Laboratories that measure many liquid samples in a row on a UV/Vis photometer lose time filling, emptying and wiping a cuvette for each one. They need a flow-through cuvette with a 2 mm light path, for samples too dense for the usual 10 mm. It stays in the photometer's ordinary cuvette holder while a peristaltic pump draws one sample after another through it at about 0.1 ml/s.

The holder encloses the cell's four sides and its base. The photometer has no mask, so light that misses the sample must not reach the detector. Bubbles must leave with the flow. The user fits the hoses by hand, with the cell out of the holder, and must see then which side is the inlet. The cell is cleaned between series and sometimes sterilised. About 1,000 are needed a year.

| Item | Target or limit |
|---|---|
| Light path | 2.00 ±0.02 mm |
| Wavelengths | 220 to 1,100 nm |
| Beam, all of it through the sample | 5 mm wide, 8 mm high, centred 8.5 or 15 mm above the holder's floor |
| Holder | sprung pocket 12.65 to 13 mm square, 28 mm deep, for cuvettes 12.5 mm square |
| Finger hold above the holder | at least 5 mm |
| Overall height, without hoses | at most 50 mm |
| Hoses | PVC, Shore A 85, 3 mm bore, 5 mm outside |
| Working pressure | 2 bar |
| Sample per reading, flushing included, hoses excluded | at most 1.2 ml |
| Sideways tug at a hose connection | 8 N |
| Cleaning | ethanol, dilute bleach; autoclave at 121 °C with hoses off |

## Design

**What the beam and the holder leave free**

The two beam positions cover heights from 4.5 to 19 mm above the holder's floor. I make the clear aperture 6.5 mm wide and 17.5 mm high, from 3 to 20.5 mm. That leaves 1.5 mm below the lower beam and above the upper one, and 0.75 mm at each side.

The holder takes the four sides and the base, so both hoses must connect above its rim. I put them on top, which leaves the sides free for the fingers. Yet the sample should enter at the bottom, so that it pushes air and old liquid upward. Getting it down there without crossing the beam is the main layout problem.

For strength I take 3 bar, half as much again as the working pressure. The other loads come from hands: I allow 30 N to push a hose home, 25 N to break it loose and 10 N sideways at the tip, a quarter more than the brief's tug.

**A path set by two spacers**

At 220 nm ordinary glass and most clear plastics absorb too much, so the windows are clear synthetic quartz glass. It also stands ethanol, bleach and the autoclave.

One way to make the chamber is to cut it into a solid block. A polishing tool would then have to work 17.5 mm deep in a 2 mm gap, on both optical faces. Another is to clamp windows on a gasket, but 0.1 mm of squeeze is five times the path tolerance.

I choose loose plates, polished while their faces are open and then fused. Two legs, each 3 x 2 x 17.5 mm, stand between two windows. Their 2 mm thickness alone sets the path, and both are lapped in one batch to ±0.01 mm.

Windows of 1.25 mm would give a section only 4.5 mm deep, with 4 mm of packing needed on each side to fit the holder. Windows of 5.25 mm and the 2 mm path make up the 12.5 mm square without packing. Pressure hardly loads them: as a plate clamped over the 6.5 mm width, 0.5 x 0.3 MPa x (6.5/5.25)² = 0.23 MPa. The force parting them is 0.3 x 6.5 x 17.5 = 34 N. Over the 105 mm² of one window's seams with the legs, that is about 0.3 MPa, even if head and foot carry none of it.

**Black where light must stop**

The legs, the 3 mm foot and the head are black quartz glass, so the cell is its own mask. A black coating would have to survive both the fusing furnace and the cleaning. The black grade must expand like the clear one, or the seams crack as they cool.

**Down one leg, up through the chamber**

If both hoses opened into the top of the chamber, fresh sample could cross from one to the other and leave old liquid below. A dip tube of only 1 mm, set against one side of the chamber, would reach 0.25 mm into the beam and would give bubbles a place to cling.

So the inlet runs down inside the right leg. Its duct is 1 mm in diameter, which leaves 0.5 mm of leg in front and behind (0.25 mm at its countersunk top), each backed by a window. Beside the duct the leg keeps 34 mm² for its 17 N share of the parting force and 5 N from the duct itself, or about 0.7 MPa. At the bottom a slot 1 mm wide and 1.2 mm high leads into the chamber, level with the floor, so there is neither sump nor sill. Drilled from both ends, the duct is 8.75 diameters deep each way. A 0.5 mm duct would double that ratio.

The chamber's roof lies in the head. It rises 2 mm over 5.5 mm, which is 20 degrees, to a rounded end with a shallow cone, where the outlet bore starts. Bubbles meet a slope toward the outlet, except in two flat corners of 0.2 mm² beside the rounded end.

**Leaning bores in the head**

The duct lies 4.75 mm from the cell's centre. A hose stub directly above it, with a root 5.5 mm across, would overhang the side by about 1.3 mm. I set the stubs 6.5 mm apart, 3.25 mm from the centre, and join inlet stub and duct by a 1.5 mm bore that leans 5.9 degrees. At the bottom it keeps 0.75 mm to the outside and to the chamber. The outlet bore leans the same way, so both are drilled at one tilt, and it meets the cone within 0.25 mm of its point.

The head is 14.5 mm high, for a body of 35 mm. This leaves 7 mm above the holder to pinch, front and back, and keeps the inlet bore, the longer one, at 9.7 diameters. A body of the usual 45 mm would need an inlet bore over 16 diameters long and, with the same stubs, would stand 53.6 mm high.

An arrow 0.3 mm deep, ground into the head's front on the inlet side, points down.

**Holding a hose without a clamp**

Threaded ports do not suit a 12.5 mm square: two M6 holes side by side leave 0.5 mm to share among three walls. Plain stubs of clear quartz tube do, at 3.6 mm outside and 1.6 mm bore.

The 3 mm hose stretches by 20%. With an estimated modulus of 13 MPa it presses with 13 x 0.2 / 2.63 = 1.0 MPa, or 10 bar, where 2.63 is the thick-wall factor for a 3 x 5 hose. The straight seat is 5.2 mm long, so wet friction of about 0.25 holds some 15 N. The thrust at 3 bar is 0.3 x 10.2 mm² = 3.1 N. The swollen root stops the hose. Fitted hoses are about 5.4 mm outside, which leaves 1.1 mm between them.

**Cutting, fusing and grinding 1,000 a year**

Quartz is too stiff when hot to press into these shapes, and the number would not repay a mould. Windows and foot are cut from plate, legs and head sawn from bar. All start as simple blocks with grinding stock, and only edges on the outside of the cell are bevelled, so the seams stay closed. The stubs are gathered at the root on a glass lathe. The shop buys quartz plate, bar and tube; no finished parts are bought.

The order protects the thin places:

1. Fuse legs and windows into four walls.
2. Drill the duct and cut its slot, now that windows back the thin leg. Lap and polish both ends of the walls as one.
3. Fuse foot, walls and head in a furnace, held in a corner jig.
4. Plug the bores with wax. Grind the outside to 12.5 mm square as one block, which removes any slip between pieces. Bevel it, polish front, back and top, and grind the arrow.
5. Clean out the wax, weld the stubs on by flame, each centred over its bore, and anneal the whole cell.

**Check against the brief**

- Light path: to be tested on each cell; the legs are lapped to ±0.01 mm.
- Wavelengths: to be tested, through 10.5 mm of quartz in total.
- Beam through the sample: met. With a 12.4 mm body against one wall of a 13 mm pocket, 0.45 mm remains at the tighter side.
- Stray light: to be tested. The legs are only 2 mm thick along the beam, and 1 mm of black remains at the duct, 0.5 mm at its countersunk top.
- Holder: met, 12.5 mm square, ground to +0/-0.1 mm.
- Finger hold: met, 7 mm.
- Height: met, 43.6 mm.
- Hoses and 2 bar: to be tested. The grip rests on an estimated modulus. Soft silicone hose grips far less and suits suction only.
- Sample per reading: to be tested. Three chamber volumes of 0.243 ml plus 0.1 ml of passages make 0.83 ml; whether three are enough depends on carry-over.
- Bubbles: to be tested. The bores stay as drilled, so small ones may cling there, or stay in the roof's two flat corners.
- Sideways tug: open. 10 N at the tip gives 13 MPa in the stub's neck (59 N·mm / 4.5 mm³) and 6 MPa at the weld. That is high for scratched quartz, so this point stays open whatever a few samples survive. Before release the neck must be relieved, by a shorter stub or by a clip that ties the hoses to the head; neither is in the model yet. The stubs are the weak spot, and the cell must be held by its head. One that snaps as a hose is pushed on can cut the hand, so each cell is packed with a printed instruction to hold it by its head, to wet the hose and to wear cut-resistant gloves when pushing it on or pulling it off.
- Cleaning: met by the quartz for ethanol, bleach and 121 °C. Hydrofluoric acid and long, strongly alkaline soaks etch it.
- Inlet mark: met while hoses are fitted. In a 28 mm holder the arrow's top sits 1 mm below the rim, so it is hidden in use.

design.py (build123d, millimetres) builds the pieces and their assembly, and ends with product, the parts list, where each made piece names the folder of its shop programs. Its other words: bodies: what moves as one, the first standing still; joins: how the copies of a body hold; order: each copy with the way it comes from, and how far; yearly: how many are made in a year; spec: the ratings, loads, sizes and flows of such a product.

FILE: design.py
"""Quartz flow-through cuvette, 2 mm path: polished plates fused into one body and ground as one, with two hose stubs."""
from build123d import *


# Body: two black legs between two thick windows set the path; foot and head close the chamber
SIDE = 12.5  # standard cuvette footprint, for a cuvette holder of 12.65 to 13
BODY_H = 35  # compact cell, lower than the standard 45
FOOT_H = 3
PATH = 2
APERTURE_W = 6.5
APERTURE_H = 17.5  # serves beams 8.5 and 15 above the base
CORNER_BEVEL = 0.3
END_BEVEL = 0.2
HEAD_Z = FOOT_H + APERTURE_H  # seams between the black pieces
HEAD_H = BODY_H - HEAD_Z
WINDOW_T = (SIDE - PATH) / 2
LEG_W = (SIDE - APERTURE_W) / 2
LEG_X = (APERTURE_W + LEG_W) / 2

# Hose stubs, for hose of 3 mm bore
STUB_PITCH = 6.5
STUB_D = 3.6
STUB_BORE = 1.6
STUB_H = 8.6
HEIGHT = BODY_H + STUB_H
WELD_D = 5.2
SWELL_D = 5.8  # over the corner, before it is rounded
SWELL_Z = 0.8
SWELL_R = 1
NECK_Z = 2.1
NECK_R = 2.5
LIP_R = 0.4  # fire-polished mouth, a lead-in for the hose
STUB_OUTSIDE = [(WELD_D / 2, 0), (SWELL_D / 2, SWELL_Z, SWELL_R), (STUB_D / 2, NECK_Z, NECK_R), (STUB_D / 2, STUB_H, LIP_R)]

# Passages: down the right leg, into the chamber along its floor, out at the top of its sloping roof
DUCT_D = 1
PORT_H = 1.2  # slot from the duct to the chamber, closed below by the foot
BORE_D = 1.5  # in the head; the duct is countersunk to it
BORE_TOPS = [Vector(x, 0, HEAD_H) for x in (STUB_PITCH / 2, -STUB_PITCH / 2)]
BORE_RUN = BORE_TOPS[0] - Vector(LEG_X, 0, 0)  # both bores lean alike
ROOF_H = 2  # a slope of 20 degrees that leads bubbles to the outlet
FUNNEL_X = -(APERTURE_W - PATH) / 2  # the roof's round, high end
FUNNEL_H = 0.6  # its cone

ARROW_X = 4.4
ARROW_Z = 0.5
ARROW_L = 6
ARROW_W = 0.8
BARB_L = 1.8  # the point is two strokes of the wheel at 45 degrees
ARROW_DEPTH = 0.3

ON_BASE = (Align.CENTER, Align.CENTER, Align.MIN)


def make_foot():
    with BuildPart() as foot:
        Box(SIDE, SIDE, FOOT_H, align=ON_BASE)
        chamfer(foot.edges().filter_by(Axis.Z), CORNER_BEVEL)
        chamfer(foot.edges().group_by(Axis.Z)[0], END_BEVEL)
    return foot.part


def make_window():
    with BuildPart() as window:
        Box(SIDE, WINDOW_T, APERTURE_H, align=(Align.CENTER, Align.MIN, Align.MIN))
        chamfer(window.edges().filter_by(Axis.Z).group_by(Axis.Y)[-1], CORNER_BEVEL)
    return window.part


def make_plain_leg():
    with BuildPart() as leg:
        Box(LEG_W, PATH, APERTURE_H, align=ON_BASE)
    return leg.part


def make_inlet_leg():
    with BuildPart() as leg:
        add(make_plain_leg())
        with Locations((0, 0, APERTURE_H)):
            CounterSinkHole(DUCT_D / 2, BORE_D / 2, counter_sink_angle=90)
        Box(LEG_W / 2, DUCT_D, PORT_H, align=(Align.MAX, Align.CENTER, Align.MIN), mode=Mode.SUBTRACT)
    return leg.part


def make_head():
    with BuildPart() as head:
        Box(SIDE, SIDE, HEAD_H, align=ON_BASE)
        chamfer(head.edges().filter_by(Axis.Z), CORNER_BEVEL)
        chamfer(head.edges().group_by(Axis.Z)[-1], END_BEVEL)
        with BuildSketch(Plane.XZ):
            Polygon((FUNNEL_X, 0), (APERTURE_W / 2, 0), (FUNNEL_X, ROOF_H), align=None)
        extrude(amount=PATH / 2, both=True, mode=Mode.SUBTRACT)
        with Locations((FUNNEL_X, 0, ROOF_H)):
            Cylinder(PATH / 2, ROOF_H, align=(Align.CENTER, Align.CENTER, Align.MAX), mode=Mode.SUBTRACT)
            Cone(PATH / 2, 0, FUNNEL_H, align=ON_BASE, mode=Mode.SUBTRACT)
        with Locations(*[Plane(top, z_dir=BORE_RUN) for top in BORE_TOPS]):
            Hole(BORE_D / 2)
        with BuildSketch(Plane.XZ.offset(SIDE / 2)):
            with Locations((ARROW_X, ARROW_Z)):
                Rectangle(BARB_L, ARROW_W, rotation=45, align=Align.MIN)
                Rectangle(ARROW_W, BARB_L, rotation=45, align=Align.MIN)
            with Locations((ARROW_X, ARROW_Z + ARROW_W)):
                Rectangle(ARROW_W, ARROW_L - ARROW_W, align=(Align.CENTER, Align.MIN))
        extrude(amount=-ARROW_DEPTH, mode=Mode.SUBTRACT)
    return head.part


def make_hose_stub():
    with BuildPart() as stub:
        with BuildSketch(Plane.XZ) as section:
            Polygon(*[p[:2] for p in STUB_OUTSIDE], (STUB_BORE / 2, STUB_H), (STUB_BORE / 2, 0), align=None)
            for _, z, radius in STUB_OUTSIDE[1:]:
                fillet([v for v in section.vertices() if abs(v.Y - z) < 1e-6], radius)
        revolve(axis=Axis.Z)
    return stub.part


if __name__ == "__main__":
    window, stub = make_window(), make_hose_stub()
    assembly = Compound(children=[
        Location((0, 0, 0)) * make_foot(),  # Foot-1
        Location((0, PATH / 2, FOOT_H)) * window,  # Window-1
        Location((0, -PATH / 2, FOOT_H), (0, 0, 180)) * window,  # Window-2
        Location((-LEG_X, 0, FOOT_H)) * make_plain_leg(),  # Plain leg-1
        Location((LEG_X, 0, FOOT_H)) * make_inlet_leg(),  # Inlet leg-1
        Location((0, 0, HEAD_Z)) * make_head(),  # Head-1
        Location((STUB_PITCH / 2, 0, BODY_H)) * stub,  # Hose stub-1
        Location((-STUB_PITCH / 2, 0, BODY_H)) * stub,  # Hose stub-2
    ])

WINDOWS = ["Window-1", "Window-2"]
LEGS = ["Plain leg-1", "Inlet leg-1"]
STUBS = ["Hose stub-1", "Hose stub-2"]
COPIES = ["Foot-1", *WINDOWS, *LEGS, "Head-1", *STUBS]
CLEAR = {"material": "quartz glass", "finish": "clear"}  # the windows' narrow sides are ground matt
BLACK = {"material": "quartz glass", "finish": "black quartz"}  # opaque carbon-doped quartz, worked as the clear grade
PRESSURE = 3  # bar, with the PVC hose, which grips its stub with about 10 bar; soft silicone hose is for suction only

# Handling: travel in mm against the hand's force in N
WEIGHT = 0.12
HOLDER_DEPTH = 28
HOLDER_SPRING_Z = 20  # where the holder's leaf spring meets the foot
HOSE_SEAT = STUB_H - NECK_Z
HOSE_ON = [[0, 0], [0.5, 5], [HOSE_SEAT - 0.5, 20], [HOSE_SEAT, 30]]  # wetted; ends on the swollen root
HOSE_OFF = [[0, 0], [0.5, 25], [1, 15], [HOSE_SEAT - 0.5, 2], [HOSE_SEAT, 0]]
PORTS = {"inlet": STUB_PITCH / 2, "outlet": -STUB_PITCH / 2}
BY_HEAD = {"grip": "Head-1", "at": [0, -SIDE / 2, BODY_H - 2]}  # front and back, clear of the hoses and the holder's rim
HOLDER = {**BY_HEAD, "mate": "cuvette holder", "by": ["leaf spring of the holder", "weight"],
          "source": "estimate: a holder drags 1 to 3 N"}
HOSE = {"mate": "PVC hose 3 x 5, Shore A 85", "from": 0, "to": HOSE_SEAT, "hold": "Head-1",
        "by": ["friction of the hose stretched over the stub"], "source": "worked"}

product = {
    "name": "Quartz flow-through cuvette, 2 mm path",
    "yearly": 1000,
    "pieces": {
        "Foot": {"folder": "foot", **BLACK},
        "Window": {"folder": "window", **CLEAR},
        "Plain leg": {"folder": "plain_leg", **BLACK},
        "Inlet leg": {"folder": "inlet_leg", **BLACK},
        "Head": {"folder": "head", **BLACK},
        "Hose stub": {"folder": "hose_stub", **CLEAR},
    },
    "bodies": {"cell": COPIES},
    "joins": [  # furnace fusion of polished faces; the stubs are wrung on, flame-welded and annealed with the cell
        *[[leg, window, "weld"] for leg in LEGS for window in WINDOWS],
        *[[wall, end, "weld"] for wall in WINDOWS + LEGS for end in ("Foot-1", "Head-1")],
        *[[stub, "Head-1", "weld"] for stub in STUBS],
    ],
    "order": [
        {"put": ["Foot-1"]},
        {"group": "walls", "steps": [  # fused first; then the duct is drilled, and both ends are lapped and polished as one
            {"put": ["Window-1"]},
            {"put": LEGS, "from": [0, -1, 0], "travel": 10},
            {"put": ["Window-2"], "from": [0, -1, 0], "travel": 10}]},
        {"put": ["@walls"], "from": [0, 0, 1], "travel": 15},
        {"put": ["Head-1"], "from": [0, 0, 1], "travel": 15},  # the fused block is then ground, bevelled and polished
        {"put": STUBS, "from": [0, 0, 1], "travel": 10},
    ],
    "spec": {
        "size": [SIDE, SIDE, HEIGHT],
        "grams": 12,
        "mates": [["Head-1", "cuvette"]],  # only the standard's 12.5 square, on a body 35 high with a 2 mm path
        "wetted": COPIES,
        "meets": ["water", "ethanol", "bleach", "autoclave"],
        "range_c": [4, 121],
        "bar": PRESSURE,
        "flows": [{"of": "water", "bar": PRESSURE, "bore": DUCT_D,
                   "in": [PORTS["inlet"], 0, HEIGHT - 1], "out": [PORTS["outlet"], 0, HEIGHT - 1]}],
        "loads": [{"in": "Window-1", "bar": PRESSURE},
                  *[{"on": stub, "newtons": HOSE_ON[-1][1], "way": [0, 0, -1]} for stub in STUBS],
                  *[{"on": stub, "newtons": HOSE_OFF[1][1], "way": [0, 0, 1]} for stub in STUBS],
                  {"on": "Hose stub-1", "newtons": 10, "way": [0, -1, 0], "at": [PORTS["inlet"], 0, HEIGHT]}],  # a hose pulled sideways
        "acts": [
            {"act": "lift", "mate": "bench", **BY_HEAD, "from": 0, "to": 50, "by": ["weight"], "source": "worked",
             "curve": [[0, WEIGHT], [50, WEIGHT]]},
            {"act": "wipe the windows", "mate": "lens tissue", "from": 0, "to": APERTURE_H, "hold": "Head-1",
             "at": [0, -SIDE / 2, HEAD_Z], "by": ["friction of damp tissue"], "source": "estimate",
             "curve": [[0, 1.2], [1, 1], [APERTURE_H, 1]]},
            *[{"act": f"push {port} hose on", **HOSE, "at": [x, 0, HEIGHT], "curve": HOSE_ON} for port, x in PORTS.items()],
            {"act": "lower into holder", **HOLDER, "from": HOLDER_DEPTH, "to": 0,
             "curve": [[HOLDER_DEPTH, -WEIGHT], [HOLDER_SPRING_Z, -WEIGHT], [HOLDER_SPRING_Z - 1, 3],
                       [HOLDER_SPRING_Z - 3, 2], [0.1, 2], [0, 5]]},
            {"act": "draw out of holder", **HOLDER, "from": 0, "to": HOLDER_DEPTH,
             "curve": [[0, 2.8], [1, 2.2], [HOLDER_SPRING_Z - 1, 2.2], [HOLDER_SPRING_Z, WEIGHT], [HOLDER_DEPTH, WEIGHT]]},
            *[{"act": f"pull {port} hose off", **HOSE, "at": [x, 0, HEIGHT], "curve": HOSE_OFF} for port, x in PORTS.items()],
        ],
    },
}
